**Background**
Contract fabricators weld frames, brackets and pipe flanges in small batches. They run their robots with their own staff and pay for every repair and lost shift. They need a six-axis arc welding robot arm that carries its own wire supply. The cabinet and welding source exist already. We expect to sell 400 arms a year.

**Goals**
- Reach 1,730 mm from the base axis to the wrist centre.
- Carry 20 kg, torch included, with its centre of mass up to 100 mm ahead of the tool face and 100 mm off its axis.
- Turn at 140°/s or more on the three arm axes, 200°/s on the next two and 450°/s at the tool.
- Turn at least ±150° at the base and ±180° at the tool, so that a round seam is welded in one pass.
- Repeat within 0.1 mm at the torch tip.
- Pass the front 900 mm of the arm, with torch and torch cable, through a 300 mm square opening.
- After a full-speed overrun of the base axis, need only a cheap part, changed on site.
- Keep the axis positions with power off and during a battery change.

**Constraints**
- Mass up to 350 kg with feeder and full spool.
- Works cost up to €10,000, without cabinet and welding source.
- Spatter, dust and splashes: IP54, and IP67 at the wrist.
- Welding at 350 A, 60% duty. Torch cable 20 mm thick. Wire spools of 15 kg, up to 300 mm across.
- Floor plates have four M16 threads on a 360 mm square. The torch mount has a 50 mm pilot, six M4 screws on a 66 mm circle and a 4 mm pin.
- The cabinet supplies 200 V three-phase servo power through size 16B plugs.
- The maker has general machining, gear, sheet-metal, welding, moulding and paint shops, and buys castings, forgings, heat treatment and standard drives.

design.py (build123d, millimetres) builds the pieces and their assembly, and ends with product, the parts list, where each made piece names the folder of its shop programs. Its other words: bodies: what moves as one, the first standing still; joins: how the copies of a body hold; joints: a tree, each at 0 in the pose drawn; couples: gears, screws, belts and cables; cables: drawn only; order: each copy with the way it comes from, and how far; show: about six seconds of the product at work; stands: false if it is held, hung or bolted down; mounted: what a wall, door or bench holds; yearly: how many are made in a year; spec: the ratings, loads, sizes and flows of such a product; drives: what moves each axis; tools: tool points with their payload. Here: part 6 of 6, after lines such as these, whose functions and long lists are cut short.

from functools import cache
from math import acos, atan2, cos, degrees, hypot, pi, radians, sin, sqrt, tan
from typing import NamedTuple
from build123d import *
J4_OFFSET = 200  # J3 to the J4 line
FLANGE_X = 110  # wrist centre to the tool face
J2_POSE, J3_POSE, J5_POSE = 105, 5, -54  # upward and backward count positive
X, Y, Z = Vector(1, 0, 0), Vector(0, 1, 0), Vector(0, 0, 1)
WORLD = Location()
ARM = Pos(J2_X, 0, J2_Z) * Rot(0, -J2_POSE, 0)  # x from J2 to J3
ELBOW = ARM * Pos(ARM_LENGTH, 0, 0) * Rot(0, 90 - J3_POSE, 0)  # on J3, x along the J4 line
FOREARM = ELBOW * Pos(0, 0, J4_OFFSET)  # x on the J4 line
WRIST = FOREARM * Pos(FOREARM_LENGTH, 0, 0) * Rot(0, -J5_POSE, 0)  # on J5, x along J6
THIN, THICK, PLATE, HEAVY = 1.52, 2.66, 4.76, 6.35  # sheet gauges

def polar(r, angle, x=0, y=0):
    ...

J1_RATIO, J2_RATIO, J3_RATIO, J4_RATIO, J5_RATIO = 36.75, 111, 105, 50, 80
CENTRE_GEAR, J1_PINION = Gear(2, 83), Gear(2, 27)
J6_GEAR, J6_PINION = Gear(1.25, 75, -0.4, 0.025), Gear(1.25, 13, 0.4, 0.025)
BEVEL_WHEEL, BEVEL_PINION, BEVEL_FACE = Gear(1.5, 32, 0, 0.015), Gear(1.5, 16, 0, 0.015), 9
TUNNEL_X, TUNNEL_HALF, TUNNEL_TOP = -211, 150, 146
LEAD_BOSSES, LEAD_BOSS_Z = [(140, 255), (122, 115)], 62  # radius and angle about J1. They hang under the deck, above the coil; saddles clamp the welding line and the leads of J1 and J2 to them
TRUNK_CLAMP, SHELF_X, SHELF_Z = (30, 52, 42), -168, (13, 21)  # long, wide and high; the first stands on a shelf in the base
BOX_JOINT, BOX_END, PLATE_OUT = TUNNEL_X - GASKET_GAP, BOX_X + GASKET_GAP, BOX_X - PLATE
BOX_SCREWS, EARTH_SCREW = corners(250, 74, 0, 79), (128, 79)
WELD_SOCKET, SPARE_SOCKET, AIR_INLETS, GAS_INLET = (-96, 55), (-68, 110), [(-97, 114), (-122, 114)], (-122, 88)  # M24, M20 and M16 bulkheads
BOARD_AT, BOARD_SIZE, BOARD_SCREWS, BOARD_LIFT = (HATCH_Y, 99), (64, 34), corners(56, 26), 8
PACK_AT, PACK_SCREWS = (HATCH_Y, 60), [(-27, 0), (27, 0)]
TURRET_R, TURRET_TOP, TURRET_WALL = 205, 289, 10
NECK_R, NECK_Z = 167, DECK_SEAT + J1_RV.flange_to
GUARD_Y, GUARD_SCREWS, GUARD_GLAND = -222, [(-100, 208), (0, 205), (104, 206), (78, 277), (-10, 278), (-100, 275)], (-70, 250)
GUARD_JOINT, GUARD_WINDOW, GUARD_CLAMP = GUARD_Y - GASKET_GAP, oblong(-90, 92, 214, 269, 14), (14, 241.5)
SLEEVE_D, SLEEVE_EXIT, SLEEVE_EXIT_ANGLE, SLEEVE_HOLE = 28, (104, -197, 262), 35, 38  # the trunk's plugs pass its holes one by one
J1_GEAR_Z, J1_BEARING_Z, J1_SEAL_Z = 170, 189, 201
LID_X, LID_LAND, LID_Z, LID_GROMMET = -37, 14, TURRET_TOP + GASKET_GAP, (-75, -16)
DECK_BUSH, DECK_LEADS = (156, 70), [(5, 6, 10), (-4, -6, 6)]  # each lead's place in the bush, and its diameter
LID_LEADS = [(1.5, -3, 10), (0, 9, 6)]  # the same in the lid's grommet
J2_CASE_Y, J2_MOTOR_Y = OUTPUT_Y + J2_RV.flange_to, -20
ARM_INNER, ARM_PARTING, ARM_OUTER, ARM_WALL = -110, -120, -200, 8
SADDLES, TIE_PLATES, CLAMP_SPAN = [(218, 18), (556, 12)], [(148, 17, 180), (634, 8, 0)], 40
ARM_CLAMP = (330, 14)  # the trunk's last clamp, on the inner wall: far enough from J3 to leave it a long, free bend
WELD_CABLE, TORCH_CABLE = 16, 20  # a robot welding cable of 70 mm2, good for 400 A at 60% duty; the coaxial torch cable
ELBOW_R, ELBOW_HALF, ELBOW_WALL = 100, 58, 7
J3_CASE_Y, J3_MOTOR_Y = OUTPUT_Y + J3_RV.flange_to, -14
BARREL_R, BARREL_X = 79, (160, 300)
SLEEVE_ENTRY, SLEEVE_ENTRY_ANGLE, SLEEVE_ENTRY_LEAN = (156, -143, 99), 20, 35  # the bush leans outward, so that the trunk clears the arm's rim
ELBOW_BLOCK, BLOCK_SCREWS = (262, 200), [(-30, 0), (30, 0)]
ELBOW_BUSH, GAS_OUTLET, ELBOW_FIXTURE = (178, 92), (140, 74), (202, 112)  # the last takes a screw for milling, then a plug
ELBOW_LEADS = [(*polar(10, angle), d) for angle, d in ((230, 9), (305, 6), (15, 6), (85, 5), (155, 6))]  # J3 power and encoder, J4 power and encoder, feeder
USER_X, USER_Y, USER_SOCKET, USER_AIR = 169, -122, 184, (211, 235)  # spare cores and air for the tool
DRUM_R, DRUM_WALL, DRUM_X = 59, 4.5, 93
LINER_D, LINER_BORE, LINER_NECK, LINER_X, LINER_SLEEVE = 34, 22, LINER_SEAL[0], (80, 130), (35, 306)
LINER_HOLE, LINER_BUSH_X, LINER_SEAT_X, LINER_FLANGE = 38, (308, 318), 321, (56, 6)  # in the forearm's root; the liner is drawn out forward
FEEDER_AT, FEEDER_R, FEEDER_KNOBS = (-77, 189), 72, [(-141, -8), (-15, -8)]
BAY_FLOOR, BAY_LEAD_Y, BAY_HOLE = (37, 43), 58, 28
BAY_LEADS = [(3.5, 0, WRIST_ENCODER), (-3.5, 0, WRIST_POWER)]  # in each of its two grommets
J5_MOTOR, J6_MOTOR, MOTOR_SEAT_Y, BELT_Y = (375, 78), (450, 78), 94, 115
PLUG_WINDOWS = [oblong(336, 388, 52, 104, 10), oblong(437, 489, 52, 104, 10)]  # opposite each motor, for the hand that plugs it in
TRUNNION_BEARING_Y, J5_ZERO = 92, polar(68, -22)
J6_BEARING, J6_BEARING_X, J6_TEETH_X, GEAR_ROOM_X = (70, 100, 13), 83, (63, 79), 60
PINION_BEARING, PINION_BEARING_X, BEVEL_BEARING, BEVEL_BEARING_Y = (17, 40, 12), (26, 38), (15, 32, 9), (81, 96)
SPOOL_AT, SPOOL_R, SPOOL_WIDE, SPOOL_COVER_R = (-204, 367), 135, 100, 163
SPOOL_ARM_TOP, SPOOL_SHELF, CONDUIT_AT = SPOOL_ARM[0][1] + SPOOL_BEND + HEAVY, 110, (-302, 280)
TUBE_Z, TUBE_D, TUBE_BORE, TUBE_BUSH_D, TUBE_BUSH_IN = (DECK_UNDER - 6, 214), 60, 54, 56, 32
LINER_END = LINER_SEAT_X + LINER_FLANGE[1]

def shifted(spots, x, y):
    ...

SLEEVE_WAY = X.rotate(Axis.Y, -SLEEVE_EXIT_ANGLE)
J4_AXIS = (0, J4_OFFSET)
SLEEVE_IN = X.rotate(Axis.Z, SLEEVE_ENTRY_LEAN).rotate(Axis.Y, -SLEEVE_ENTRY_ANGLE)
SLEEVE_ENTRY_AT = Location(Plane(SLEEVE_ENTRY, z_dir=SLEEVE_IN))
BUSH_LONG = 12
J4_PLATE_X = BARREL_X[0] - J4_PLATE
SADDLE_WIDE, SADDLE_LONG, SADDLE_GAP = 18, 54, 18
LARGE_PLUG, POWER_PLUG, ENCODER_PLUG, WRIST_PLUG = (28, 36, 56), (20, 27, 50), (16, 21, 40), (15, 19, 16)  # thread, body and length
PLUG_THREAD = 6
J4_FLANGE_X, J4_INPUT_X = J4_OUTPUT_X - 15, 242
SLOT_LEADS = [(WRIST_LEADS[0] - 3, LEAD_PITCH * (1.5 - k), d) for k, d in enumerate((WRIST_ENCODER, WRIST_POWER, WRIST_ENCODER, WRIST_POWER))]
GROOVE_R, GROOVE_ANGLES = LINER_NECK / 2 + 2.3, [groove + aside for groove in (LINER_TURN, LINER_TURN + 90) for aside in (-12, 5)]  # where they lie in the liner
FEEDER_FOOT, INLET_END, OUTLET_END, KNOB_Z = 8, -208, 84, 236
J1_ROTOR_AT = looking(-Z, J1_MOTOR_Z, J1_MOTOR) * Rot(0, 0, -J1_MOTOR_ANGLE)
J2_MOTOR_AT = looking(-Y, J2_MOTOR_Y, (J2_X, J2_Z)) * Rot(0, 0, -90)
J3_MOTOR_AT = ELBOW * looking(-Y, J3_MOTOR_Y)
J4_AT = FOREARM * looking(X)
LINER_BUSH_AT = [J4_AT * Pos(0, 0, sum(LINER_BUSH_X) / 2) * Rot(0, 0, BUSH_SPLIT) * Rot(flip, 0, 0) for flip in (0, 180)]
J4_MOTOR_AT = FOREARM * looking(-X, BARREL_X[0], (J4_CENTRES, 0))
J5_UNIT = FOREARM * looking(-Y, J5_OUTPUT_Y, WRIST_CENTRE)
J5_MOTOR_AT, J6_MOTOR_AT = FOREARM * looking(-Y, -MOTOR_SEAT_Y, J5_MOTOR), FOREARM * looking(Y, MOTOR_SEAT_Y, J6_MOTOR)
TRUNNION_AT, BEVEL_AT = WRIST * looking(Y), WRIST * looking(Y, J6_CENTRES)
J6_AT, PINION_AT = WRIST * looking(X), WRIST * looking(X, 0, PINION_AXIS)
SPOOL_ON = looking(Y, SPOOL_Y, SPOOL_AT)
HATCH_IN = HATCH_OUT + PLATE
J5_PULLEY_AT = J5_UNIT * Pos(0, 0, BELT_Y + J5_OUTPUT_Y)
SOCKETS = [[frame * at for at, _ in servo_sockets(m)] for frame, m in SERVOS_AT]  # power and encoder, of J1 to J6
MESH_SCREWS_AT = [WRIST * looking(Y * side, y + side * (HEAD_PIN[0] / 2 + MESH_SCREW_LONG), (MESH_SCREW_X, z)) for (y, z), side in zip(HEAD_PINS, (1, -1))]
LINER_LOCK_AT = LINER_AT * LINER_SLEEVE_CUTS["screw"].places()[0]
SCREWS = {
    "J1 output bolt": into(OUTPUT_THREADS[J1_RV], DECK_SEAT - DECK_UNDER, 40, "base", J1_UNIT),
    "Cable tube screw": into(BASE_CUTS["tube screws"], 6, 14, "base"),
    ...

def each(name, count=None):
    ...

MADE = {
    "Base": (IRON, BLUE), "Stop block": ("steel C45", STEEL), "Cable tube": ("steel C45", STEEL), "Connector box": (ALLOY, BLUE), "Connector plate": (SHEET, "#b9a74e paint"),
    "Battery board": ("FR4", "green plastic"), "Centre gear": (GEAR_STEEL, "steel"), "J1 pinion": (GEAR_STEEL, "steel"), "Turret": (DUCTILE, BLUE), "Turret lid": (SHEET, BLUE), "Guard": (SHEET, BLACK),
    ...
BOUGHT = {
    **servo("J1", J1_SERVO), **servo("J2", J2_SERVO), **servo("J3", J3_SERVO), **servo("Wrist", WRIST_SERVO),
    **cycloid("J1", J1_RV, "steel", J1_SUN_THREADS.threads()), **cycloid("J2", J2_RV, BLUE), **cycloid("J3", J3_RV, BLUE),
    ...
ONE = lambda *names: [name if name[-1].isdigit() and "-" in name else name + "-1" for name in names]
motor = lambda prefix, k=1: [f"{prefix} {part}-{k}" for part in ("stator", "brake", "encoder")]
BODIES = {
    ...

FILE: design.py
    "elbow": ONE("Elbow housing", "J3 reducer case", "J3 case O ring", "J3 motor O ring", "Grease plug-7", "Grease plug-8", "Fixture plug-5", "Side gasket", "Belt gasket", "Buffer-3", "Buffer-4", "Side cover", "Trunk bush-2", "Spare socket-2",
                 "Air fitting-3", "Air fitting-4", "Gas fitting-2", "Plug block", "J4 plate", "Pulley guard", "Lead bush", "Belt cover", "Liner seal", "Power plug", "Encoder plug-3", "Elbow bush", "J4 circular spline",
                 "J4 bearing outer", "J4 belt", "Feeder bracket", "Cable stay", "Wire feeder") + each("Feeder knob", 2) + motor("J3") + motor("Wrist", 1) + each("Wrist plug", 2) + each("J4 motor washer", 4) + each("J4 motor nut", 4),
    "J3 rotor": ONE("J3 rotor", "J3 reducer input"),
    "J4 shaft": ONE("J4 wave generator", "J4 shaft", "J4 bearing inner", "J4 pulley"),
    "J4 rotor": ONE("Wrist rotor", "J4 motor pulley", "Pulley set screw"),
    "forearm": ONE("Forearm", "J4 flexspline", "J4 liner", "Liner sleeve", "Sleeve screw", "Liner bush", "Liner bush-2", "Near forearm cover", "Far forearm cover", "J5 belt", "J6 belt", "J5 circular spline", "Trunnion bearing outer") + each("Motor plate", 2) + each("Plate washer", 8) + motor("Wrist", 2) + motor("Wrist", 3)
               + each("Forearm gasket", 2) + each("Fixture plug", 4) + each("Bay grommet", 2) + each("Wrist plug", 6)[2:],
    "J5 rotor": ONE("Wrist rotor-2", "J5 pulley", "Pulley set screw-2"),
    "J5 input": ONE("J5 wave generator", "J5 pulley-2", "Pulley set screw-4"),
    "J6 rotor": ONE("Wrist rotor-3", "J6 motor pulley", "Pulley set screw-3"),
    "wrist": ONE("Wrist body", "Wrist cap", "J5 flexspline", "Sealing cap", "Trunnion", "Trunnion bearing inner", "Circlip", "Circlip shim", "Sleeve seal", "Flange seal", "Flange bearing outer", "Bearing clamp", "Clamp O ring",
                 "Cap O ring", "Trunnion O ring", "Bevel seal") + [copy for name in ("Cap pin", "Mesh screw", "Wrist grease plug", "Bevel bearing outer", "Pinion bearing outer") for copy in each(name, 2)],
    "J6 input": ONE("Bevel pinion", "Bevel shim", "J6 pulley", "J6 pulley key", "Bevel spacer", "End washer") + each("Bevel bearing inner", 2),
    "J6 pinion": ONE("Pinion shaft", "Bevel wheel", "Wheel shim", "Bevel wheel key", "Wheel washer") + each("Pinion bearing inner", 2),
    "flange": ONE("Tool flange", "J6 gear", "Flange O ring", "Flange bearing inner", "Tool pin", "Shock sensor", "Torch neck", "Nozzle"),
}
for name, s in SCREWS.items():
    BODIES[s.body] += each(name)


def point(frame, *at):
    return [round(v, 3) for v in (frame * Pos(*at)).position]


def toward(frame, way):
    return [round(v, 5) for v in (frame * Pos(way)).position - frame.position]


def hinge(name, on, moves, frame, way=Z, turns=None, **more):
    return {"name": name, "type": "hinge", "on": on, "moves": moves, "at": point(frame, 0, 0, 0), "axis": toward(frame, way), **({"range": turns} if turns else {}), **more}


# Ranges count from the pose drawn. Buffered stops stand 1.5 to 4 degrees beyond both ends of J1, J2 and J3; the controller alone limits the wrist.
# The zeroing pin goes in with the lower arm upright and every other axis at 0.
JOINTS = [
    hinge("J1", "base", "turret", Pos(0, 0, NECK_Z), Z, [-165, 165]),
    hinge("J2", "turret", "lower arm", ARM * Pos(0, J2_CASE_Y, 0), -Y, [0 - J2_POSE, 175 - J2_POSE]),
    hinge("J3", "lower arm", "elbow", ELBOW * Pos(0, J3_CASE_Y, 0), -Y, [-80 - J3_POSE, 150 - J3_POSE]),
    hinge("J4", "elbow", "forearm", FOREARM * Pos(J4_FLANGE_X, 0, 0), X, [-190, 190]),
    hinge("J5", "forearm", "wrist", WRIST, -Y, [-110 - J5_POSE, 130 - J5_POSE]),
    hinge("J6", "wrist", "flange", WRIST * Pos(J6_BEARING_X, 0, 0), X, [-210, 210]),
    hinge("J1 gear", "turret", "J1 gear", Pos(0, 0, J1_BEARING_Z)),
    hinge("J1 rotor", "turret", "J1 rotor", J1_ROTOR_AT, -Z),
    hinge("J2 rotor", "turret", "J2 rotor", J2_MOTOR_AT),
    hinge("J3 rotor", "elbow", "J3 rotor", J3_MOTOR_AT),
    hinge("J4 shaft", "elbow", "J4 shaft", J4_AT * Pos(0, 0, J4_PLATE_X)),
    hinge("J4 rotor", "elbow", "J4 rotor", J4_MOTOR_AT, -Z),
    hinge("J5 input", "forearm", "J5 input", J5_UNIT),
    hinge("J5 rotor", "forearm", "J5 rotor", J5_MOTOR_AT),
    hinge("J6 pinion", "wrist", "J6 pinion", PINION_AT * Pos(0, 0, PINION_BEARING_X[0])),
    hinge("J6 input", "wrist", "J6 input", TRUNNION_AT * Pos(0, 0, TRUNNION_BEARING_Y)),
    hinge("J6 rotor", "forearm", "J6 rotor", J6_MOTOR_AT),
    hinge("spool", "turret", "spool", SPOOL_ON, holds_by=ONE("Spool spindle", "Spool hub")),
]
# J6's belt runs about the J5 axis, so a turn of J5 also turns the bevel pair, and the controller makes up for it; left out of the ratios
COUPLES = [
    {"follows": "J1 gear", "drive": "J1", "ratio": -J1_RATIO, "between": ONE("J1 reducer input", "J1 reducer carrier"), "unit": True},
    {"follows": "J1 rotor", "drive": "J1 gear", "ratio": -CENTRE_GEAR.teeth / J1_PINION.teeth, "between": ONE("J1 pinion", "Centre gear")},
    {"follows": "J2 rotor", "drive": "J2", "ratio": J2_RATIO, "between": ONE("J2 reducer input", "J2 reducer carrier"), "unit": True},
    {"follows": "J3 rotor", "drive": "J3", "ratio": -J3_RATIO, "between": ONE("J3 reducer input", "J3 reducer carrier"), "unit": True},
    {"follows": "J4 shaft", "drive": "J4", "ratio": -J4_RATIO, "between": ONE("J4 wave generator", "J4 flexspline"), "unit": True},
    {"follows": "J4 rotor", "drive": "J4 shaft", "between": ONE("J4 motor pulley", "J4 pulley"), "belt": "J4 belt-1"},
    {"follows": "J5 input", "drive": "J5", "ratio": -J5_RATIO, "between": ONE("J5 wave generator", "J5 flexspline"), "unit": True},
    {"follows": "J5 rotor", "drive": "J5 input", "between": ONE("J5 pulley", "J5 pulley-2"), "belt": "J5 belt-1"},
    {"follows": "J6 pinion", "drive": "J6", "ratio": -J6_GEAR.teeth / J6_PINION.teeth, "between": ONE("Pinion shaft", "J6 gear")},
    {"follows": "J6 input", "drive": "J6 pinion", "ratio": -BEVEL_WHEEL.teeth / BEVEL_PINION.teeth, "between": ONE("Bevel pinion", "Bevel wheel")},
    {"follows": "J6 rotor", "drive": "J6 input", "between": ONE("J6 motor pulley", "J6 pulley"), "belt": "J6 belt-1"},
]
# Rated torque is the lesser of motor x ratio x efficiency and the reducer's rating.
# J1's main bearing is allowed 2,450 N m of tilt, and the stretched arm with 20 kg rests on it with 1,250. At that reach the controller holds J2 to 5 rad/s2 with J1 still (2,330 N m at J2's full speed),
# to 4 with J1 at 90 degrees a second (2,340), and to 2 rad/s2 and half its speed with J1 at full speed (2,360).
DRIVES = [
    {"joint": "J1", "by": ONE("J1 stator", "J1 rotor"), "rated": 810, "peak": 2400, "speed": 159, "brake": True},
    {"joint": "J2", "by": ONE("J2 stator", "J2 rotor"), "rated": 1078, "peak": 2695, "speed": 159, "brake": True},
    {"joint": "J3", "by": ONE("J3 stator", "J3 rotor"), "rated": 400, "peak": 1029, "speed": 169, "brake": True},
    {"joint": "J4", "by": ONE("Wrist stator", "Wrist rotor"), "rated": 60, "peak": 180, "speed": 280, "brake": True},
    {"joint": "J5", "by": ONE("Wrist stator-2", "Wrist rotor-2"), "rated": 71, "peak": 178, "speed": 240, "brake": True},
    {"joint": "J6", "by": ONE("Wrist stator-3", "Wrist rotor-3"), "rated": 39, "peak": 80, "speed": 520, "brake": True, "with": "J5"},
]
PRESSED = [("Centre bearing inner", "Centre gear"), ("Cable tube seal", "Turret"), ("J4 bearing inner", "J4 shaft"), ("Trunnion bearing inner", "Trunnion"),
           ("Sealing cap", "Wrist body"), ("Sleeve seal", "Wrist body"), ("Flange seal", "Bearing clamp"), ("Flange bearing outer", "Wrist cap"), ("Flange bearing inner", "Tool flange"), ("Tool pin", "Tool flange"),
           ("Cap pin", "Wrist body"), ("Cap pin-2", "Wrist body"), ("Stop sleeve", "Stop pin"), ("Neck seal", "Turret"), ("Trunk bush", "Turret"), ("Trunk bush-2", "Side cover"), ("Lead bush", "J4 plate"),
           ("Deck bush", "Turret"), ("Elbow bush", "Elbow housing"), ("Tube bush", "Cable tube"), ("Tube bush-2", "Cable tube"), ("Hub dowel", "Lower arm"), ("Hub dowel-2", "Lower arm"),
           ("Liner seal", "Belt cover"), ("Bevel seal", "Trunnion"), ("Flange bearing inner", "J6 gear"),
           *[(f"{name}-{k}", seat) for k in (1, 2) for name, seat in (("Bevel bearing outer", "Trunnion"), ("Bevel bearing inner", "Bevel pinion"), ("Pinion bearing outer", "Wrist body"), ("Pinion bearing inner", "Pinion shaft"))]]
SNAPPED = [("Circlip", "Wrist body"), ("Lid grommet", "Turret lid"), ("Bay grommet", "Forearm"), ("Bay grommet-2", "Forearm")]
RETAINED = [("Centre bearing outer", "Turret"), ("J4 bearing outer", "J4 plate"), ("Trunnion bearing outer", "Forearm")]  # these rings slide in and find their own place, then the compound sets
JOINS = [[*ONE(a, b), kind] for kind, pairs in (("press", PRESSED), ("snap", SNAPPED), ("glue", RETAINED)) for a, b in pairs]


def put(names, frame=None, way=None, travel=0, **more):
    return {"put": [n if n[0] == "@" else ONE(n)[0] for n in ([names] if isinstance(names, str) else names)], **({"from": toward(frame, way), "travel": travel} if frame else {}), **more}


def drive(name, extra=10):
    s = SCREWS[name]
    return put(each(name), s.places[0], Z, s.long + extra)


def group(name, *steps):
    return {"group": name, "steps": list(steps)}


def unit(prefix, k=1):
    return motor(prefix, k) + [f"{prefix} rotor-{k}"]


def rings(prefix, k=1):
    return [f"{prefix} bearing {ring}-{k}" for ring in ("inner", "outer")]


def plug_in(name, k, at):
    return put(f"{name}-{k}", at, Z, 15)


def bay_plugs(k):
    """The plugs of a motor in the forearm come through the window opposite it; one of the two is then moved aside."""
    middle = (PLUG_WINDOWS[k - 2][0][0] + PLUG_WINDOWS[k - 2][2][0]) / 2
    aside = [middle - (FOREARM.inverse() * at).position.X for at in SOCKETS[k + 2]]
    return [put(f"Wrist plug-{2 * k - 1 + j}", path=[toward(at, Z * 25), *[toward(FOREARM, X * by)] * (abs(by) > 1), toward(at, Z * 70)]) for j, (at, by) in enumerate(zip(SOCKETS[k + 2], aside))]


def wrist_motor(axis, k, at, pulley):
    return [group(f"{axis} motor", put(unit("Wrist", k)), put(f"Motor plate-{k - 1}", at, Z, 40), drive(f"{axis} motor screw", 120), put(pulley, at, Z, 30), put(f"Pulley set screw-{k}", at, -X, 30)),
            put(f"@{axis} motor", at, Z, 160), put(each("Plate washer", 8)[4 * k - 8:4 * k - 4], at, Z, 30), drive(f"{axis} plate screw"), *bay_plugs(k)]


# The harness is pulled in before the covers go on: the wrist's leads are laid into the liner before its sleeve, J1's are coiled, greased and clamped with J1 at zero,
# and the leads in the base are plugged into the plate while it stands 100 off.
# The gear rooms are greased last, each from one plug with the other open, and by weight, so that a quarter of each stays air. Neither is a step here
ORDER = [
    put("Turret"), put("Deck bush", WORLD, Z, 20), put(each("Grease plug", 2), WORLD, Z, 110), put("Trunk bush", WORLD, SLEEVE_WAY, 30), put("Cable tube seal", WORLD, -Z, 90),
    put("Neck seal", WORLD, -Z, 30), put("Stop pin", WORLD, -Z, 60), drive("Stop pin screw", 90), put("Stop sleeve", WORLD, -Z, 45),
    group("J1 reducer", put(["J1 reducer case", "J1 reducer carrier", "J1 reducer input"]), group("centre gear", put("Centre gear"), put(rings("Centre"), WORLD, Z, 20)), put("@centre gear", WORLD, Z, 20),
          drive("Centre gear screw"), put(["J1 output O ring", "Port O ring"], WORLD, -Z, 10), put("J1 case O ring", WORLD, Z, 50)),
    put("@J1 reducer", WORLD, -Z, 80), drive("J1 case bolt"),
    group("base", put("Base"), put("Stop block", WORLD, Z, 100), drive("Stop block screw", 50), put("Zero block", WORLD, Z, 20), drive("Zero block screw"), put("Outlet plug", WORLD, Y, 20)),
    put("@base", WORLD, -Z, 90), drive("J1 output bolt", 60), group("cable tube", put("Cable tube"), put("Tube O ring", WORLD, Z, 140), put("Tube bush", WORLD, -Z, 40), put("Tube bush-2", WORLD, Z, 40)),
    put("@cable tube", WORLD, -Z, 230), drive("Cable tube screw", 70),
    group("J1 motor", put(unit("J1")), put("Motor O ring", WORLD, -Z, 70), put("J1 pinion", WORLD, -Z, 60), put("J1 pinion washer", WORLD, -Z, 20), drive("J1 pinion screw")),
    put("@J1 motor", WORLD, Z, 480), drive("J1 motor bolt", 200),
    group("J2 reducer", put(["J2 reducer case", "J2 reducer carrier"]), put(["J2 output O ring", "Hub O ring", "Port O ring-2"], WORLD, -Y, 10), put("J2 case O ring", WORLD, Y, 25)), put("@J2 reducer", WORLD, -Y, 40), drive("J2 case bolt"),
    put(["Grease plug-3", "Grease plug-4"], WORLD, Y, 60), put("Blanking plug", WORLD, -Y, 20),
    group("J2 motor", put(unit("J2")), put("Motor O ring-2", WORLD, -Y, 80), put("J2 reducer input", WORLD, -Y, 70), drive("J2 gear screw")), put("@J2 motor", WORLD, Y, 140), drive("J2 motor bolt", 220),
    group("lower arm", put("Lower arm"), put(each("Hub dowel", 2) + each("Buffer", 2), WORLD, Y, 40), drive("J2 buffer screw", 20)),
    put("@lower arm", WORLD, -Y, 50), put(each("J2 bolt washer", 12), WORLD, -Y, 80), drive("J2 output bolt", 60),
    group("elbow", put("Elbow housing"), put(["Buffer-3", "Buffer-4"], WORLD, -Y, 40), drive("J3 buffer screw"),
          group("J3 reducer", put(["J3 reducer case", "J3 reducer carrier"]), put(["J3 output O ring", "Hub O ring-2", "Port O ring-3"], WORLD, -Y, 10), put("J3 case O ring", WORLD, Y, 25)), put("@J3 reducer", WORLD, -Y, 40), drive("J3 case bolt"),
          put(["Grease plug-7", "Grease plug-8", "Fixture plug-5", "Elbow bush", "Gas fitting-2"], WORLD, Y, 90),
          group("J3 motor", put(unit("J3")), put("J3 motor O ring", WORLD, -Y, 70), put("J3 reducer input", WORLD, -Y, 60), drive("J3 gear screw")), put("@J3 motor", WORLD, Y, 160), drive("J3 motor bolt", 190)),
    put("@elbow", WORLD, Y, 60), put(each("J3 bolt washer", 6), WORLD, -Y, 80), drive("J3 output bolt", 60), put(["Grease plug-5", "Grease plug-6", *each("Drain plug", 2)], WORLD, -Y, 80),
    group("forearm", put("Forearm"), put(each("Fixture plug", 2), WORLD, -Y, 20), put(each("Fixture plug", 4)[2:], WORLD, Y, 20), put(each("Bay grommet", 2), FOREARM, -Z, 130),
          group("liner", put("J4 liner"), put("Liner sleeve", FOREARM, -X, 230), put("Sleeve screw", LINER_LOCK_AT, Z, 12), *(put(f"Liner bush-{k + 1}", at, Y, 25) for k, at in enumerate(LINER_BUSH_AT))), put("@liner", FOREARM, X, 260), drive("Liner screw"),
          put(["J5 circular spline", "J5 flexspline", "J5 wave generator"], path=[toward(FOREARM, Y * 45), toward(FOREARM, X * 130)]), drive("J5 case bolt"),
          group("wrist body", put("Wrist body"), put("Sleeve seal", WRIST, X, 40), put(each("Cap pin", 2), WRIST, X, 25)), put("@wrist body", path=[toward(WRIST, Y * 2.5), toward(WRIST, X * 130)]),
          drive("J5 output bolt", 160), put("Sealing cap", WORLD, Y, 100), put("Bevel wheel", path=[toward(WRIST, -X * 14), toward(WRIST, Y * 90)]),
          group("pinion shaft", put("Pinion shaft"), put(rings("Pinion", 2), WRIST, -X, 50), put(rings("Pinion"), WRIST, -X, 40), put("Wheel shim", WRIST, -X, 25), put("Bevel wheel key", WORLD, Y, 10)),
          put("@pinion shaft", WRIST, X, 90), put("Circlip shim", WRIST, X, 40), put("Circlip", WRIST, X, 40), put("Wheel washer", path=[toward(WRIST, -X * 8), toward(WRIST, Y * 70)]), drive("Bevel wheel screw", 50),
          put("Wrist grease plug", WRIST, -X, 20), put("Wrist grease plug-2", WORLD, -Y, 12),
          group("wrist cap", put("Wrist cap"), group("flange", put("Tool flange"), put(rings("Flange"), WRIST, -X, 20), put("Tool pin", WRIST, X, 15)), put("@flange", WRIST, X, 30),
                group("bearing clamp", put("Bearing clamp"), put("Flange seal", WRIST, X, 15), put("Clamp O ring", WRIST, -X, 10)), put("@bearing clamp", WRIST, X, 25), drive("Bearing clamp screw"),
                put(["Flange O ring", "Cap O ring"], WRIST, -X, 15), put("J6 gear", WRIST, -X, 15), drive("J6 gear screw")),
          put("@wrist cap", WRIST, X, 40), *(put(f"Mesh screw-{k + 1}", at, Z, 12) for k, at in enumerate(MESH_SCREWS_AT)), drive("Wrist cap screw"),
          group("trunnion", put("Trunnion"), put(rings("Trunnion"), WORLD, -Y, 30), put("Trunnion O ring", WORLD, -Y, 10), put("Bevel seal", WORLD, Y, 20), put(rings("Bevel"), WORLD, -Y, 15),
                group("bevel pinion", put("Bevel pinion"), put("Bevel shim", WORLD, Y, 45)), put("@bevel pinion", WORLD, -Y, 50), put("Bevel spacer", WORLD, Y, 35), put(rings("Bevel", 2), WORLD, Y, 30)),
          put("@trunnion", WORLD, Y, 50), drive("Trunnion screw"), put("J6 pulley key", path=[toward(BEVEL_AT, X * 4), toward(BEVEL_AT, Z * 20)]), put("J6 pulley", WORLD, Y, 20), put("End washer", WORLD, Y, 10), drive("J6 pulley screw"),
          put("J5 pulley-2", WORLD, -Y, 20), put("Pulley set screw-4", J5_PULLEY_AT, -X, 30),
          *wrist_motor("J5", 2, J5_MOTOR_AT, "J5 pulley"), *wrist_motor("J6", 3, J6_MOTOR_AT, "J6 motor pulley"), put(["J5 belt", "J6 belt"], in_place="wound"),  # endless: slipped on, then tensioned in the slots
          group("J4 reducer", put(["J4 circular spline", "J4 flexspline", "J4 wave generator"]), put("J4 shaft", FOREARM, -X, 20), drive("J4 shaft screw", 110), put(rings("J4"), FOREARM, -X, 25)),
          put("@J4 reducer", FOREARM, -X, 230), drive("J4 output bolt")),
    put("@forearm", FOREARM, X, 230), drive("J4 case bolt", 110),
    group("J4 plate", put("J4 plate"), put("Lead bush", FOREARM, -X, 20), put(unit("Wrist"), FOREARM, X, 40), put(each("J4 motor washer", 4), FOREARM, -X, 15), drive("J4 motor screw"), put(each("J4 motor nut", 4), FOREARM, X, 120)),
    put("@J4 plate", FOREARM, -X, 90), drive("J4 plate screw"), *(put(f"Wrist plug-{k}", path=[toward(ELBOW, X * (PLUG_THREAD + 1)), toward(ELBOW, Y * 70)]) for k in (1, 2)),
    put("J4 motor pulley", FOREARM, -X, 20), put("Pulley set screw", J4_MOTOR_AT, -X, 30), put("J4 pulley", FOREARM, -X, 70), drive("J4 pulley screw"), put("J4 belt", in_place="wound"),  # endless, as above
    put("Pulley guard", FOREARM, -X, 70), drive("Pulley guard screw"),
    group("belt cover", put("Belt cover"), put("Liner seal", FOREARM, -X, 15)), put("Belt gasket", FOREARM, -X, 70), put("@belt cover", FOREARM, -X, 70), drive("Belt cover screw", 40),
    put("Plug block", WORLD, -Y, 20), drive("Elbow block screw", 70),
    group("side cover", put("Side cover"), put(["Spare socket-2", "Air fitting-3", "Air fitting-4"], ELBOW, -X, 25), put("Trunk bush-2", ELBOW * SLEEVE_ENTRY_AT, -Z, 20)),
    put("Side gasket", WORLD, -Y, 80), put("@side cover", WORLD, -Y, 80), drive("Side cover screw", 40),
    put("Forearm gasket-2", WORLD, -Y, 30), put("Near forearm cover", WORLD, -Y, 30), drive("Near cover screw"), put("Forearm gasket", WORLD, Y, 30), put("Far forearm cover", WORLD, Y, 30), drive("Far cover screw"),
    put("Trunk clamp", path=[[0, 0, 10], [-90, 0, 0]]), drive("Shelf screw"), put(each("Cable saddle", 4)[2:], WORLD, -Z, 70), drive("Saddle screw", 60), put("Base gasket", WORLD, -Z, 15), put("Base cover", WORLD, -Z, 15), drive("Base cover screw"),
    put("Box gasket", WORLD, -X, 40), put("Connector box", WORLD, -X, 40), drive("Box screw", 90), put("Earth tag", WORLD, -X, 90), put("Earth washer", WORLD, -X, 90), drive("Earth screw", 90),
    group("connector plate", put("Connector plate"), put(each("Heavy socket", 2), WORLD, -X, 30), drive("Socket screw", 50), put(["Welding socket", "Spare socket", "Air fitting", "Air fitting-2", "Gas fitting"], WORLD, -X, 40),
          put(["Welding socket nut", "Spare socket nut", *each("Fitting nut", 3)], WORLD, X, 35)),
    put("Plate gasket", WORLD, -X, 20), put("@connector plate", WORLD, -X, 100), drive("Plate screw"),
    group("hatch", put("Battery hatch"), put("Battery pack", WORLD, X, 30), drive("Pack screw", 70), put(each("Board pillar", 4), WORLD, X, 15), put("Battery board", WORLD, X, 15), drive("Board screw")),
    put("Hatch gasket", WORLD, -X, 20), put("@hatch", WORLD, -X, 80), drive("Hatch screw"),
    group("lid", put("Turret lid"), put("Lid grommet", WORLD, Z, 15), put("Lid gasket", WORLD, -Z, 10)), put("@lid", path=[[0, 0, 5.5], [-260, 0, 0]]), drive("Lid screw"),
    *(plug_in("Large power plug", k + 1, power) for k, (power, _) in enumerate(SOCKETS[:2])), plug_in("Power plug", 1, SOCKETS[2][0]), *(plug_in("Encoder plug", k + 1, at) for k, (_, at) in enumerate(SOCKETS[:3])),
    group("guard", put("Guard"), put("Cable gland", WORLD, -Y, 20), put("Cable gland nut", WORLD, Y, 20), put("Trunk clamp-2", WORLD, Y, 20), drive("Guard clamp screw")),
    put("Guard gasket", WORLD, -Y, 30), put("@guard", WORLD, -Y, 60), drive("Guard screw"),
    put("Trunk clamp-4", path=[toward(ARM, -Y * 22), toward(ARM, X * 365), toward(ARM, -Y * 70)]), drive("Arm clamp screw"), put("Trunk clamp-3", path=[toward(ARM, -X * 75), toward(ARM, -Y * 70)]),
    put(each("Cable saddle", 2) + each("Tie plate", 2), WORLD, -Y, 20), drive("Clamp screw"), drive("Tie screw"),
    group("feeder", put("Feeder bracket"), put("Wire feeder", ELBOW, Z, 30), drive("Feeder bolt"), put(each("Feeder knob", 2), ELBOW, Z, 15), put("Cable stay", WORLD, -Y, 50), drive("Stay screw"), drive("Stay top screw")),
    put("@feeder", path=[toward(ELBOW, -Y * 1), toward(ELBOW, -X * 260)]), drive("Feeder bracket screw"),
    group("spool bracket", put("Spool bracket"), put(["Spool spindle", "Spool hub"], WORLD, Y, 30), drive("Spindle screw"), put("Conduit coupling", WORLD, Z, 25), put("Coupling nut", WORLD, -Z, 15)),
    put("@spool bracket", WORLD, Y, 40), drive("Spool bracket bolt"), put("Wire spool", WORLD, Y, 150), put("Spool nut", WORLD, Y, 45), put("Spool cover", WORLD, Y, 160), put("Cover nut", WORLD, Y, 20),
    put(["Shock sensor", "Torch neck", "Nozzle"], WRIST, X, 20), drive("Torch screw", 60),
]
FRAMES = {"base": WORLD, "turret": WORLD, "lower arm": ARM, "elbow": ELBOW, "forearm": FOREARM, "wrist": WRIST, "flange": WRIST}


def on(body, *points):
    """Points (x, y, z, heading) of a cable's way, in that body's frame."""
    return [[body, point(FRAMES[body], *at), toward(FRAMES[body], Vector(way).normalized())] for *at, way in points]


def cable(d, *runs, finish="black rubber"):
    return {"d": d, "finish": finish, "through": [stop for run in runs for stop in run]}


BEND, FLEX = 3.15, 3.6  # the radius of a laid cable's bends, and of those that J1 moves, in diameters
SOCKET_END, CLAMP_AXIS = PLATE_OUT + 16, TRUNK_CLAMP[2] / 2
ELBOW_TAP, BOARD_FACE = ELBOW_BLOCK[0] - 18, HATCH_IN + BOARD_LIFT + 8  # the faces of the plug block and the board's sockets that leads start from
CLAMP_Y, WELD_GLAND = ARM_OUTER - WELD_CABLE / 2, (GUARD_GLAND[0], GUARD_Y, GUARD_GLAND[1])
BASE_GRIP, GUARD_GRIP = (SHELF_X, 0, SHELF_Z[1] + CLAMP_AXIS), (GUARD_CLAMP[0], GUARD_JOINT + CLAMP_AXIS, GUARD_CLAMP[1])  # the middles of the trunk's clamps
SHOULDER_GRIP, ARM_GRIP = (TIE_PLATES[0][0], ARM_OUTER + ARM_WALL + CLAMP_AXIS, TIE_PLATES[0][1]), (ARM_CLAMP[0], ARM_INNER - ARM_WALL - CLAMP_AXIS, ARM_CLAMP[1])
WELD_GRIP, MOTOR_GRIP = (Vector(*polar(*at), LEAD_BOSS_Z - WELD_CABLE / 2) for at in LEAD_BOSSES)  # the middles of the saddles under the deck
WELD_WAY, MOTOR_WAY = (Vector(polar(1, angle + 90)) for _, angle in LEAD_BOSSES)


def along(at, way, *distances):
    """Points on the axis of a clamp, bush or socket."""
    return [Vector(at) + way * distance for distance in distances]


def rounded(corners, radius=None):
    """Points and headings, straight from corner to corner; each corner is rounded to the radius or, without one, as widely as its legs allow."""
    points = [Vector(corner) for corner in corners]
    legs = [(b - a).normalized() for a, b in zip(points, points[1:])]
    turns = [radians(u.get_angle(v)) for u, v in zip(legs, legs[1:])]
    cuts = [0, *(tan(turn / 2) for turn in turns), 0]
    room = [radius or (b - a).length / (p + q) for a, b, p, q in zip(points, points[1:], cuts, cuts[1:])]
    stops = [(points[0], legs[0])]
    for corner, u, v, turn, r in zip(points[1:], legs, legs[1:], turns, map(min, room, room[1:])):
        inward, start, steps = (v - u * u.dot(v)).normalized(), corner - u * r * tan(turn / 2), int(turn / 0.4) + 1
        stops += [(start + (u * sin(a) + inward * (1 - cos(a))) * r, u * cos(a) + inward * sin(a)) for a in (turn * k / steps for k in range(steps + 1))]
    stops.append((points[-1], legs[-1]))
    return [(*at, way) for k, (at, way) in enumerate(stops) if not k or (at - stops[k - 1][0]).length > 0.5]


def laid(body, d, *corners):
    """A way in that body's frame, with each corner rounded to the radius of a laid cable."""
    return on(body, *rounded(corners, BEND * d))


def coil(r, z, start, end):
    """Corners of a turn about J1, over the base cover."""
    return [(*polar(r, angle), z) for angle in range(start, end + 1, 30)]


def aside(stops, left, up):
    """The way of a lead that keeps its place in a bunch; the bunch starts level and is laid without twist."""
    last = stops[0][3]
    offset, lead = Z.cross(last) * left + Z * up, []
    for *at, way in stops:
        offset, last = offset - (last + way) * offset.dot(way) / (1 + last.dot(way)), way
        lead.append((*(Vector(at) + offset), way))
    return lead


def through_j1(stops):
    """A way that passes between base and turret half-way up the cable tube."""
    return [on("base" if stop[2] < sum(TUBE_Z) / 2 else "turret", stop)[0] for stop in stops]


def into_plug(body, socket, plug, lead_in):
    """The last two corners of a way that ends at the tail of the plug in that socket."""
    return [(FRAMES[body].inverse() * socket * Pos(0, 0, plug[2] + out)).position for out in (lead_in, 0)]


def beside_plug(socket, lead_in):
    """The same for the J4 motor, whose plugs are angled: the lead leaves downward."""
    return along((ELBOW.inverse() * socket * Pos(0, -0.43 * WRIST_PLUG[1], 0.6 * WRIST_PLUG[2])).position, -Z, lead_in, 0)


# Each lead through J1 is clamped near the wall of the base, and lies loose in a greased coil on the base cover before it rises through the tube.
# The coil winds and unwinds like a clock spring: the motors' leads inside, then the trunk's, then the welding line
TRUNK_COIL = rounded([*along(BASE_GRIP, X, TRUNK_CLAMP[0] / 2, 60), (-48, -91, 52), *coil(128, 21, 270, 390), (28, 168, 42), (-58, 82, 19), (7, -11, 21), (6, -10, 98),
                      (5, -10, 268), (-68, -73, 260), *along(GUARD_GRIP, X, -77, -TRUNK_CLAMP[0] / 2)])
WELD_COIL = rounded([*along(WELD_GRIP, WELD_WAY, SADDLE_WIDE / 2, 41), (78, -136, 34), *coil(154, 15, 330, 420), (-69, 186, 15), (-124, 70, 15), (-31, 4, 15), (-14, -3, 73),
                     (-16, -5, 272), (-132, -70, 270), (-106, -135, 258), *along(WELD_GLAND, -Y, -33, -9)])
MOTOR_COIL = rounded([*along(MOTOR_GRIP, MOTOR_WAY, SADDLE_WIDE / 2, 91), (-142, 14, 16), *coil(100, 16, 240, 360), (110, 88, 15), (-2, 47, 20), *along((-2, 10, 0), Z, 65, 195)])
MOTOR_LOOP = rounded([*((x, y, MOTOR_GRIP.Z) for x, y in ((-140, 106), (-126, 106), (-47, 158), (89, 191), (74, 76))), *along(MOTOR_GRIP, MOTOR_WAY, -28, -SADDLE_WIDE / 2)])  # their service loop


def out_of_the_sleeve(d, r, angle, lead_out, *corners):
    """A lead of the trunk: from the sleeve's end behind the guard, through J1, the coil and its place in the base's clamp, to the plate."""
    loose = [(*at, -way) for *at, way in aside(TRUNK_COIL, *polar(r, angle))[::-1]]
    return cable(d, through_j1(loose), laid("base", d, *along((SHELF_X - TRUNK_CLAMP[0] / 2, *polar(r, angle, *BASE_GRIP[1:])), -X, 0, lead_out), *corners))


def to_the_turret(d, place, before, lead_in, lead_out, after):
    """A lead of J1 or J2: from the plate to its place in the bunch, with that through the saddle, the coil and the tube, and on to its motor."""
    first, *between, last = aside(MOTOR_LOOP + MOTOR_COIL, *place)
    return cable(d, laid("base", d, *before, *along(first[:3], -X, lead_in, 0)), through_j1(between), on("turret", *rounded([*along(last[:3], Z, 0, lead_out), *after], FLEX * d)))


def through_lid(k, before, after):
    return along((*shifted([LID_LEADS[k][:2]], *LID_GROMMET)[0], LID_Z), Z, -before, after)


def through_deck(k, before, after):
    return along((*shifted([DECK_LEADS[k][:2]], *DECK_BUSH)[0], TURRET_TOP), Z, -before, after)


def through_elbow(k, before, after):
    x, z = shifted([ELBOW_LEADS[k][:2]], *ELBOW_BUSH)[0]
    return along((x, ELBOW_HALF, z), Y, -before, after)


def through_bay(k, before, after):
    return along(((J5_MOTOR, J6_MOTOR)[k // 2][0] + BAY_LEADS[k % 2][0], BAY_LEAD_Y * (1, -1)[k // 2], BAY_FLOOR[0]), Z, -before, after)


def about_j4(body, x, r, angle, ahead, around, out=0):
    """A point of a way by its radius and angle about J4; its heading goes ahead, around and outward."""
    return [body, point(FOREARM, x, *polar(r, angle)), toward(FOREARM, (X * ahead + Vector(0, *polar(around, angle + 90)) + Vector(0, *polar(out, angle))).normalized())]


LOOP_X, LOOP_PITCH, LOOP_R, LOOP_WRAP = 95, 5, DRUM_R - DRUM_WALL - 2.5, 100  # each lead lies some 220 degrees round the liner; J4's 190 wind it 148 on or off, and roll its bend 42 along the drum
OUTER_BEND, INNER_BEND = 20, (22, 32)  # the second along and round the liner


def to_the_wrist(k, tap, lead_out, after):
    """Lead k: through the J4 plate, along the drum, round a rolling bend, back round the liner's neck and down its groove."""
    (y, z, d), groove, x = SLOT_LEADS[k], GROOVE_ANGLES[k], LOOP_X + k * LOOP_PITCH
    quarter, (long, wide), half = [radians(10 * step) for step in range(10)], INNER_BEND, (LOOP_R - GROOVE_R) / 2
    slot_r, slot_angle, level = hypot(y, z), degrees(atan2(z, y)) % 360, groove + degrees(wide / GROOVE_R)
    on_drum, roll = slot_angle + degrees(OUTER_BEND / LOOP_R), level + LOOP_WRAP
    stops = [about_j4("elbow", x + OUTER_BEND * (1 - sin(t)), slot_r + (LOOP_R - slot_r) * sin(t) ** 2, slot_angle + (on_drum - slot_angle) * (1 - cos(t)), -cos(t), sin(t), (LOOP_R - slot_r) * sin(2 * t) / OUTER_BEND) for t in quarter]
    stops += [about_j4("elbow", x, LOOP_R, on_drum + (roll - on_drum) * step / 6, 0, 1) for step in range(1, 6)]
    stops += on("elbow", *((x, *polar(half, roll + turn, *polar(GROOVE_R + half, roll, *J4_AXIS)), (0, *polar(1, roll + turn + 90))) for turn in range(0, 181, 30)))
    stops += [about_j4("forearm", x, GROOVE_R, roll - turn, 0, -1) for turn in range(20, LOOP_WRAP, 20)]
    stops += [about_j4("forearm", x + long * (1 - cos(t)), GROOVE_R, level + (groove - level) * sin(t), long * sin(t), -wide * cos(t)) for t in quarter]
    return cable(d, laid("elbow", d, *along(tap, -X, 0, 18), *along((BARREL_X[0], y, J4_OFFSET + z), X, 22, 0)), stops, laid("forearm", d, *along((LINER_END, *polar(GROOVE_R, groove)), X, -LINER_FLANGE[1], lead_out), *after))

# Rails, all from the cabinet, which is left out; the cables end at the two heavy sockets and the welding socket:
#   200 V three-phase from six servo drives: J1 11 A (31 A peak), J2 16 A (34 A), J3 8 A (20 A), J4, J5 and J6 2.8 A (8.5, 7 and 5.8 A); socket 1, 500 V 40 A
#   the contacts bear these peaks: 46 A in the plugs of J1 and J2, 30 A in that of J3, 26 A in the elbow's plug block, 14 A in the plugs of J4 to J6
#   the drives are fused in the cabinet and limit these peaks to what the reducers bear
#   earth: from socket 1 to its own screw in the base, and in each motor's power cable to the motor's frame and the link that carries it
#   24 V 4 A from the cabinet's supply through its brake relays, in each motor's power cable; the brakes close without it
#   5 V 1 A for the six absolute encoders, each on its drive's serial input through socket 2 and its own screened cable
#   3.6 V 0.6 mA from the battery pack through the battery board, which keeps the encoders' turn counts with the cabinet off;
#   the hatch comes out 100 on the board's lead; a new pack goes on the second socket before the old one comes off, and the 1 F store lasts a quarter of an hour with neither
#   24 V 4 A for the feeder's motor and gas valve from the welding source, through socket 2, the trunk and the feeder lead
#   welding current, 350 A at 60% duty and up to 36 V: welding socket, 70 mm2 welding line, feeder, torch cable, tip; insulated from the arm
#   shielding gas: gas fitting, its own tube in the trunk, the elbow's gas fitting, the feeder's valve, torch cable, nozzle
#   stop circuit: the shock sensor's two contacts run in the torch cable, the feeder lead and the trunk to the cabinet's two-channel
#   safety relay, in series with its stop buttons; it opens the drives' contactors and drops the brakes
# The trunk is a sleeve round the single cores of J3 to J6, the feeder lead, the 16 spare cores and three 8 mm tubes for air and gas, drawn as one cable
# The sleeve begins at the guard: through J1 its six leads run loose. In the base, clamp and saddles squeeze a rubber wrap round what they hold; the wraps are not drawn
# All eleven leads through J1, the welding line too, are robot cables and tubes made for twisting, 360 degrees a metre each way
# The sleeve is clamped behind the guard and twice in the lower arm, and gripped by a bush at turret and elbow. 390 of it are free across J2 and 630 across J3:
# over their whole ranges it bends no tighter than 108 and 88 in radius
# Every lead to the connector plate has a service loop in the base: the plate is wired 100 out from its box
# The leads are made up and tested with their plugs on; these pass each hole and slot one by one, and the slit bushes go on afterwards
# The cable ties are not drawn
CABLES = [
    cable(SLEEVE_D,  # trunk
          laid("turret", SLEEVE_D, *along(GUARD_GRIP, X, -TRUNK_CLAMP[0] / 2, 32), *along(SLEEVE_EXIT, SLEEVE_WAY, -29, BUSH_LONG / 2)),
          on("turret", (161, -220, 374, (-0.05, -0.35, 1))),
          laid("lower arm", SLEEVE_D, *along(SHOULDER_GRIP, X, -TRUNK_CLAMP[0] / 2, 51), *along(ARM_GRIP, X, -44, 42), (466, -147, 58), (584, -169, 0), (643, -176, 13), (672, -179, 11)),
          on("lower arm", (773, -187, -9, (1, -0.05, -0.55))),
          laid("elbow", SLEEVE_D, *along(SLEEVE_ENTRY, SLEEVE_IN, 0, 32), (249, -123, 157), (ELBOW_BLOCK[0] - 2, -124, ELBOW_BLOCK[1] - 24))),
    cable(WELD_CABLE,  # welding line
          laid("base", WELD_CABLE, *along((PLATE_OUT + 26, *WELD_SOCKET), X, 0, 33), (-201, -46, 81), (-133, 24, 79), (-94, -56, 59), *along(WELD_GRIP, WELD_WAY, -42, -SADDLE_WIDE / 2)),
          through_j1(WELD_COIL),
          on("turret", (*along(WELD_GLAND, -Y, 26)[0], -Y), (-18, -341, 282, (0.9, -0.6, 0.7)), (95, -308, 402, (0.45, 0.55, 0.7))),
          on("lower arm", *((x, CLAMP_Y - THIN, 17, X) for x in (112, 160)), *((x, CLAMP_Y, z, X) for x, z in SADDLES), *((x, CLAMP_Y - THIN, 8, X) for x in (622, 668))),
          on("elbow", (8, -211, 39, (0.3, 0.1, 1)), (45, -133, 164, (0.2, 1, 0.55)), (59, -10, J4_OFFSET - 4, (0.05, 1, 0.1)))),
    cable(TORCH_CABLE,  # torch cable
          on("elbow", (OUTLET_END, *J4_AXIS, X)), on("forearm", (LINER_X[1], 0, 0, X), (LINER_END, 0, 0, X), (440, 18, 16, (1, 0.27, 0.2)), (570, 42, 30, X), (735, -6, 8, (1, -0.15, -0.22))),
          on("wrist", (52, 0, 0, X)), on("flange", (150, 0, 0, X))),
    cable(12,  # wire conduit: its loop swings across behind the arm, with the length that J2 and J3 need
          on("turret", (*CONDUIT_AT, SPOOL_ARM_TOP + 14, Z), (-276, 265, 762, (0, -0.7, 1)), (-326, 60, 828, (-1, -3, 0))),
          on("lower arm", (440, -250, 594, (0.26, -2.9, 0.97)), (518, -470, 618, (0.96, -0.8, -0.29)), (777, -360, 443, (0.73, 2.7, -0.72))),
          on("elbow", (INLET_END, *J4_AXIS, X))),
    cable(1.2, on("turret", (SPOOL_AT[0] - SPOOL_R + 12, CONDUIT_AT[1], SPOOL_AT[1] + 16, (0.13, 0, 1)), (*CONDUIT_AT, SPOOL_ARM_TOP - 14, Z)), finish="copper"),  # welding wire
    to_the_turret(10, (-4, -3), [*along((SOCKET_END, 104, 56), X, 0, 44), (-169, 102, 55)], 12, 42, [(-88, -1, 234), (-71, -32, 314), *into_plug("turret", SOCKETS[0][0], LARGE_PLUG, 9)]),  # J1 power and brake
    to_the_turret(6, (-6, 5), [*along((SOCKET_END, 48, 76), X, 0, 24), (-193, 64, 54)], 9, 47, [*through_lid(1, 26, 20), *into_plug("turret", SOCKETS[0][1], ENCODER_PLUG, 12)]),  # J1 encoder
    to_the_turret(10, (4, 3), [*along((SOCKET_END, 104, 72), X, 0, 85), (-171, 108, 66)], 10, 61, [(88, 20, 250), *through_deck(0, 54, 11), *into_plug("turret", SOCKETS[1][0], LARGE_PLUG, 17)]),  # J2 power and brake
    to_the_turret(6, (6, -5), [*along((SOCKET_END, 48, 60), X, 0, 27), (-193, 72, 29)], 17, 53, [(99, 12, 242), *through_deck(1, 36, 18), *into_plug("turret", SOCKETS[1][1], ENCODER_PLUG, 15)]),  # J2 encoder
    cable(9, laid("elbow", 9, *along((ELBOW_TAP, -112, 182), -X, 0, 19), (190, -55, 130), *through_elbow(0, 40, 29), (164, 89, 48), *into_plug("elbow", SOCKETS[2][0], POWER_PLUG, 27))),  # J3 power and brake
    cable(6, laid("elbow", 6, *along((ELBOW_TAP, -100, 180), -X, 0, 13), (201, -67, 122), *through_elbow(1, 62, 26), *into_plug("elbow", SOCKETS[2][1], ENCODER_PLUG, 13))),  # J3 encoder
    cable(6, laid("elbow", 6, *along((ELBOW_TAP, -92, 180), -X, 0, 16), (216, -52, 142), *through_elbow(2, 48, 28), *beside_plug(SOCKETS[3][0], 38))),  # J4 power and brake
    cable(5, laid("elbow", 5, *along((ELBOW_TAP, -92, 187), -X, 0, 14), (212, -44, 153), *through_elbow(3, 25, 15), *beside_plug(SOCKETS[3][1], 15))),  # J4 encoder
    cable(6, laid("elbow", 6, *along((ELBOW_TAP, -104, 186), -X, 0, 18), (208, -53, 140), *through_elbow(4, 34, 22), *along((FEEDER_AT[0], 72, FEEDER_AT[1] - 42), -Z, 18, 0))),  # feeder lead
    to_the_wrist(0, (ELBOW_TAP, -92, 219), 0, [(364, 46, 16), *through_bay(0, 13, 18), (382, 66, 70), *into_plug("forearm", SOCKETS[4][1], WRIST_PLUG, 4)]),  # J5 encoder
    to_the_wrist(1, (ELBOW_TAP, -92, 212), 2, [(350, 33, 23), *through_bay(1, 15, 10), (362, 62, 73), *into_plug("forearm", SOCKETS[4][0], WRIST_PLUG, 3)]),  # J5 power and brake
    to_the_wrist(2, (ELBOW_TAP, -92, 205), 14, [(392, -29, 14), *through_bay(2, 16, 18), (461, -65, 69), *into_plug("forearm", SOCKETS[5][1], WRIST_PLUG, 4)]),  # J6 encoder
    to_the_wrist(3, (ELBOW_TAP, -92, 198), 6, [(400, -44, 15), *through_bay(3, 12, 9), (438, -63, 77), *into_plug("forearm", SOCKETS[5][0], WRIST_PLUG, 2)]),  # J6 power and brake
    cable(8, laid("elbow", 8, *along((ELBOW_TAP, -114, 198), -X, 0, 21), (170, -52, 113), *along((GAS_OUTLET[0], ELBOW_HALF - 12, GAS_OUTLET[1]), -Y, 29, 0))),  # shielding gas, in the elbow
    cable(8, laid("elbow", 8, *along((GAS_OUTLET[0], ELBOW_HALF + 14, GAS_OUTLET[1]), Y, 0, 28), *along((FEEDER_AT[0], 86, FEEDER_AT[1] - 42), -Z, 21, 0))),  # and on to the feeder's valve
    cable(7, laid("elbow", 7, *along((254, -110, ELBOW_BLOCK[1] + 24), Z, 0, 22), (214, -120, 248), *along((USER_X + 14, USER_Y, USER_SOCKET), X, 19, 0))),  # spare cores
    cable(8, laid("elbow", 8, *along((262, -138, ELBOW_BLOCK[1] + 24), Z, 0, 28), (218, -144, 251), *along((USER_X + 12, USER_Y, USER_AIR[0]), X, 18, 0))),  # air
    cable(8, laid("elbow", 8, *along((274, -124, ELBOW_BLOCK[1] + 24), Z, 0, 23), (221, -126, 254), *along((USER_X + 12, USER_Y, USER_AIR[1]), X, 11, 0))),  # air
    out_of_the_sleeve(12, 8, 0, 14, (-257, 52, 27), (-186, 91, 37), (-144, 92, 111), *along((SOCKET_END, 104, 112), X, 40, 0)),  # power and brakes of J3 to J6
    out_of_the_sleeve(8, 10, 68, 14, (-250, 53, 106), (-150, 83, 30), (-168, 42, 119), *along((SOCKET_END, 48, 100), X, 59, 0)),  # encoders and signals
    out_of_the_sleeve(7, 10, 116, 42, (-197, -46, 70), (-172, -56, 65), (-160, -80, 106), *along((PLATE_OUT + 14, *SPARE_SOCKET), X, 61, 0)),  # spare cores
    out_of_the_sleeve(8, 10, 164, 5, (-247, -27, 54), (-148, -88, 33), (-186, -100, 75), *along((PLATE_OUT + 12, *AIR_INLETS[0]), X, 38, 0)),  # air
    out_of_the_sleeve(8, 10, 213, 8, (-253, -11, 53), (-152, -123, 33), (-192, -95, 100), *along((PLATE_OUT + 12, *AIR_INLETS[1]), X, 13, 0)),  # air
    out_of_the_sleeve(8, 10, 262, 52, (-209, -49, 37), (-162, -107, 16), (-190, -108, 60), (-206, -100, 76), *along((PLATE_OUT + 12, *GAS_INLET), X, 6, 0)),  # shielding gas
    cable(4, laid("base", 4, *along((SOCKET_END, 104, 92), X, 0, 11), (-256, 71, 80), (-270, 80, 50), (-262, 122, 45), *along((TUNNEL_X - 12, EARTH_SCREW[0], EARTH_SCREW[1] + 8.5), -X, 26, 0)), finish="#7fbf1f plastic"),  # earth
    cable(4, laid("base", 4, *along((BOARD_FACE, BOARD_AT[0] + 11, BOARD_AT[1] + 12), X, 0, 90), *along((SOCKET_END, 48, 116), X, 84, 0))),  # board to encoders
    *[cable(1.5, laid("base", 1.5, *along((BOARD_FACE + 18, y, PACK_AT[1] + 17), Z, 0, 11), (BOARD_FACE, y, PACK_AT[1] + 28)), finish=colour) for y, colour in ((-35, "red rubber"), (-32.5, "black rubber"))],  # battery to board
]

HALF_SEAM = [(0, 10, -53, 0, 0, 180), (0, 3, -53, 0, 8, 180), (-17, -10, -43, 15, 2, 109), (-19, -30, -21, 14, -10, 65), (-11, -47, 2, 7, -22, 32)]
SEAM = [*HALF_SEAM, (0, -54, 13, 0, -28, 0), *[(-j1, j2, j3, -j4, j5, -j6) for j1, j2, j3, j4, j5, j6 in HALF_SEAM[::-1]]]


def pose(angles, seconds, **spool):
    return {"move": {**{f"J{k + 1}": angle for k, angle in enumerate(angles)}, **spool}, "seconds": seconds, "steady": bool(spool)}


SHOW = [pose(SEAM[0], 1), pose(SEAM[1], 0.3), *[pose(angles, 0.5, spool=20 * (k + 1)) for k, angles in enumerate(SEAM[2:-1])], pose(SEAM[-1], 0.3), pose([0] * 6, 1)]

product = {
    "name": "Six-axis arc welding robot, 20 kg, 1730 mm",
    "yearly": 400,
    "pieces": {**{name: {"folder": name.lower().replace(" ", "_"), "material": material, "finish": finish} for name, (material, finish) in MADE.items()}, **BOUGHT},
    "bodies": BODIES,
    "joins": JOINS,
    "joints": JOINTS,
    "couples": COUPLES,
    "drives": DRIVES,
    "tools": [{"on": "Tool flange-1", "at": point(WRIST, FLANGE_X, 0, 0), "payload_kg": 20}],
    "cables": CABLES,
    "order": ORDER,
    "show": SHOW,
    "stands": False,
    "mounted": ["Base-1"],
    "spec": {"grams": 285000 + 24000, "volts": 200, "ip": 54, "mates": [["Tool flange-1", "PCD 66"]]},
}
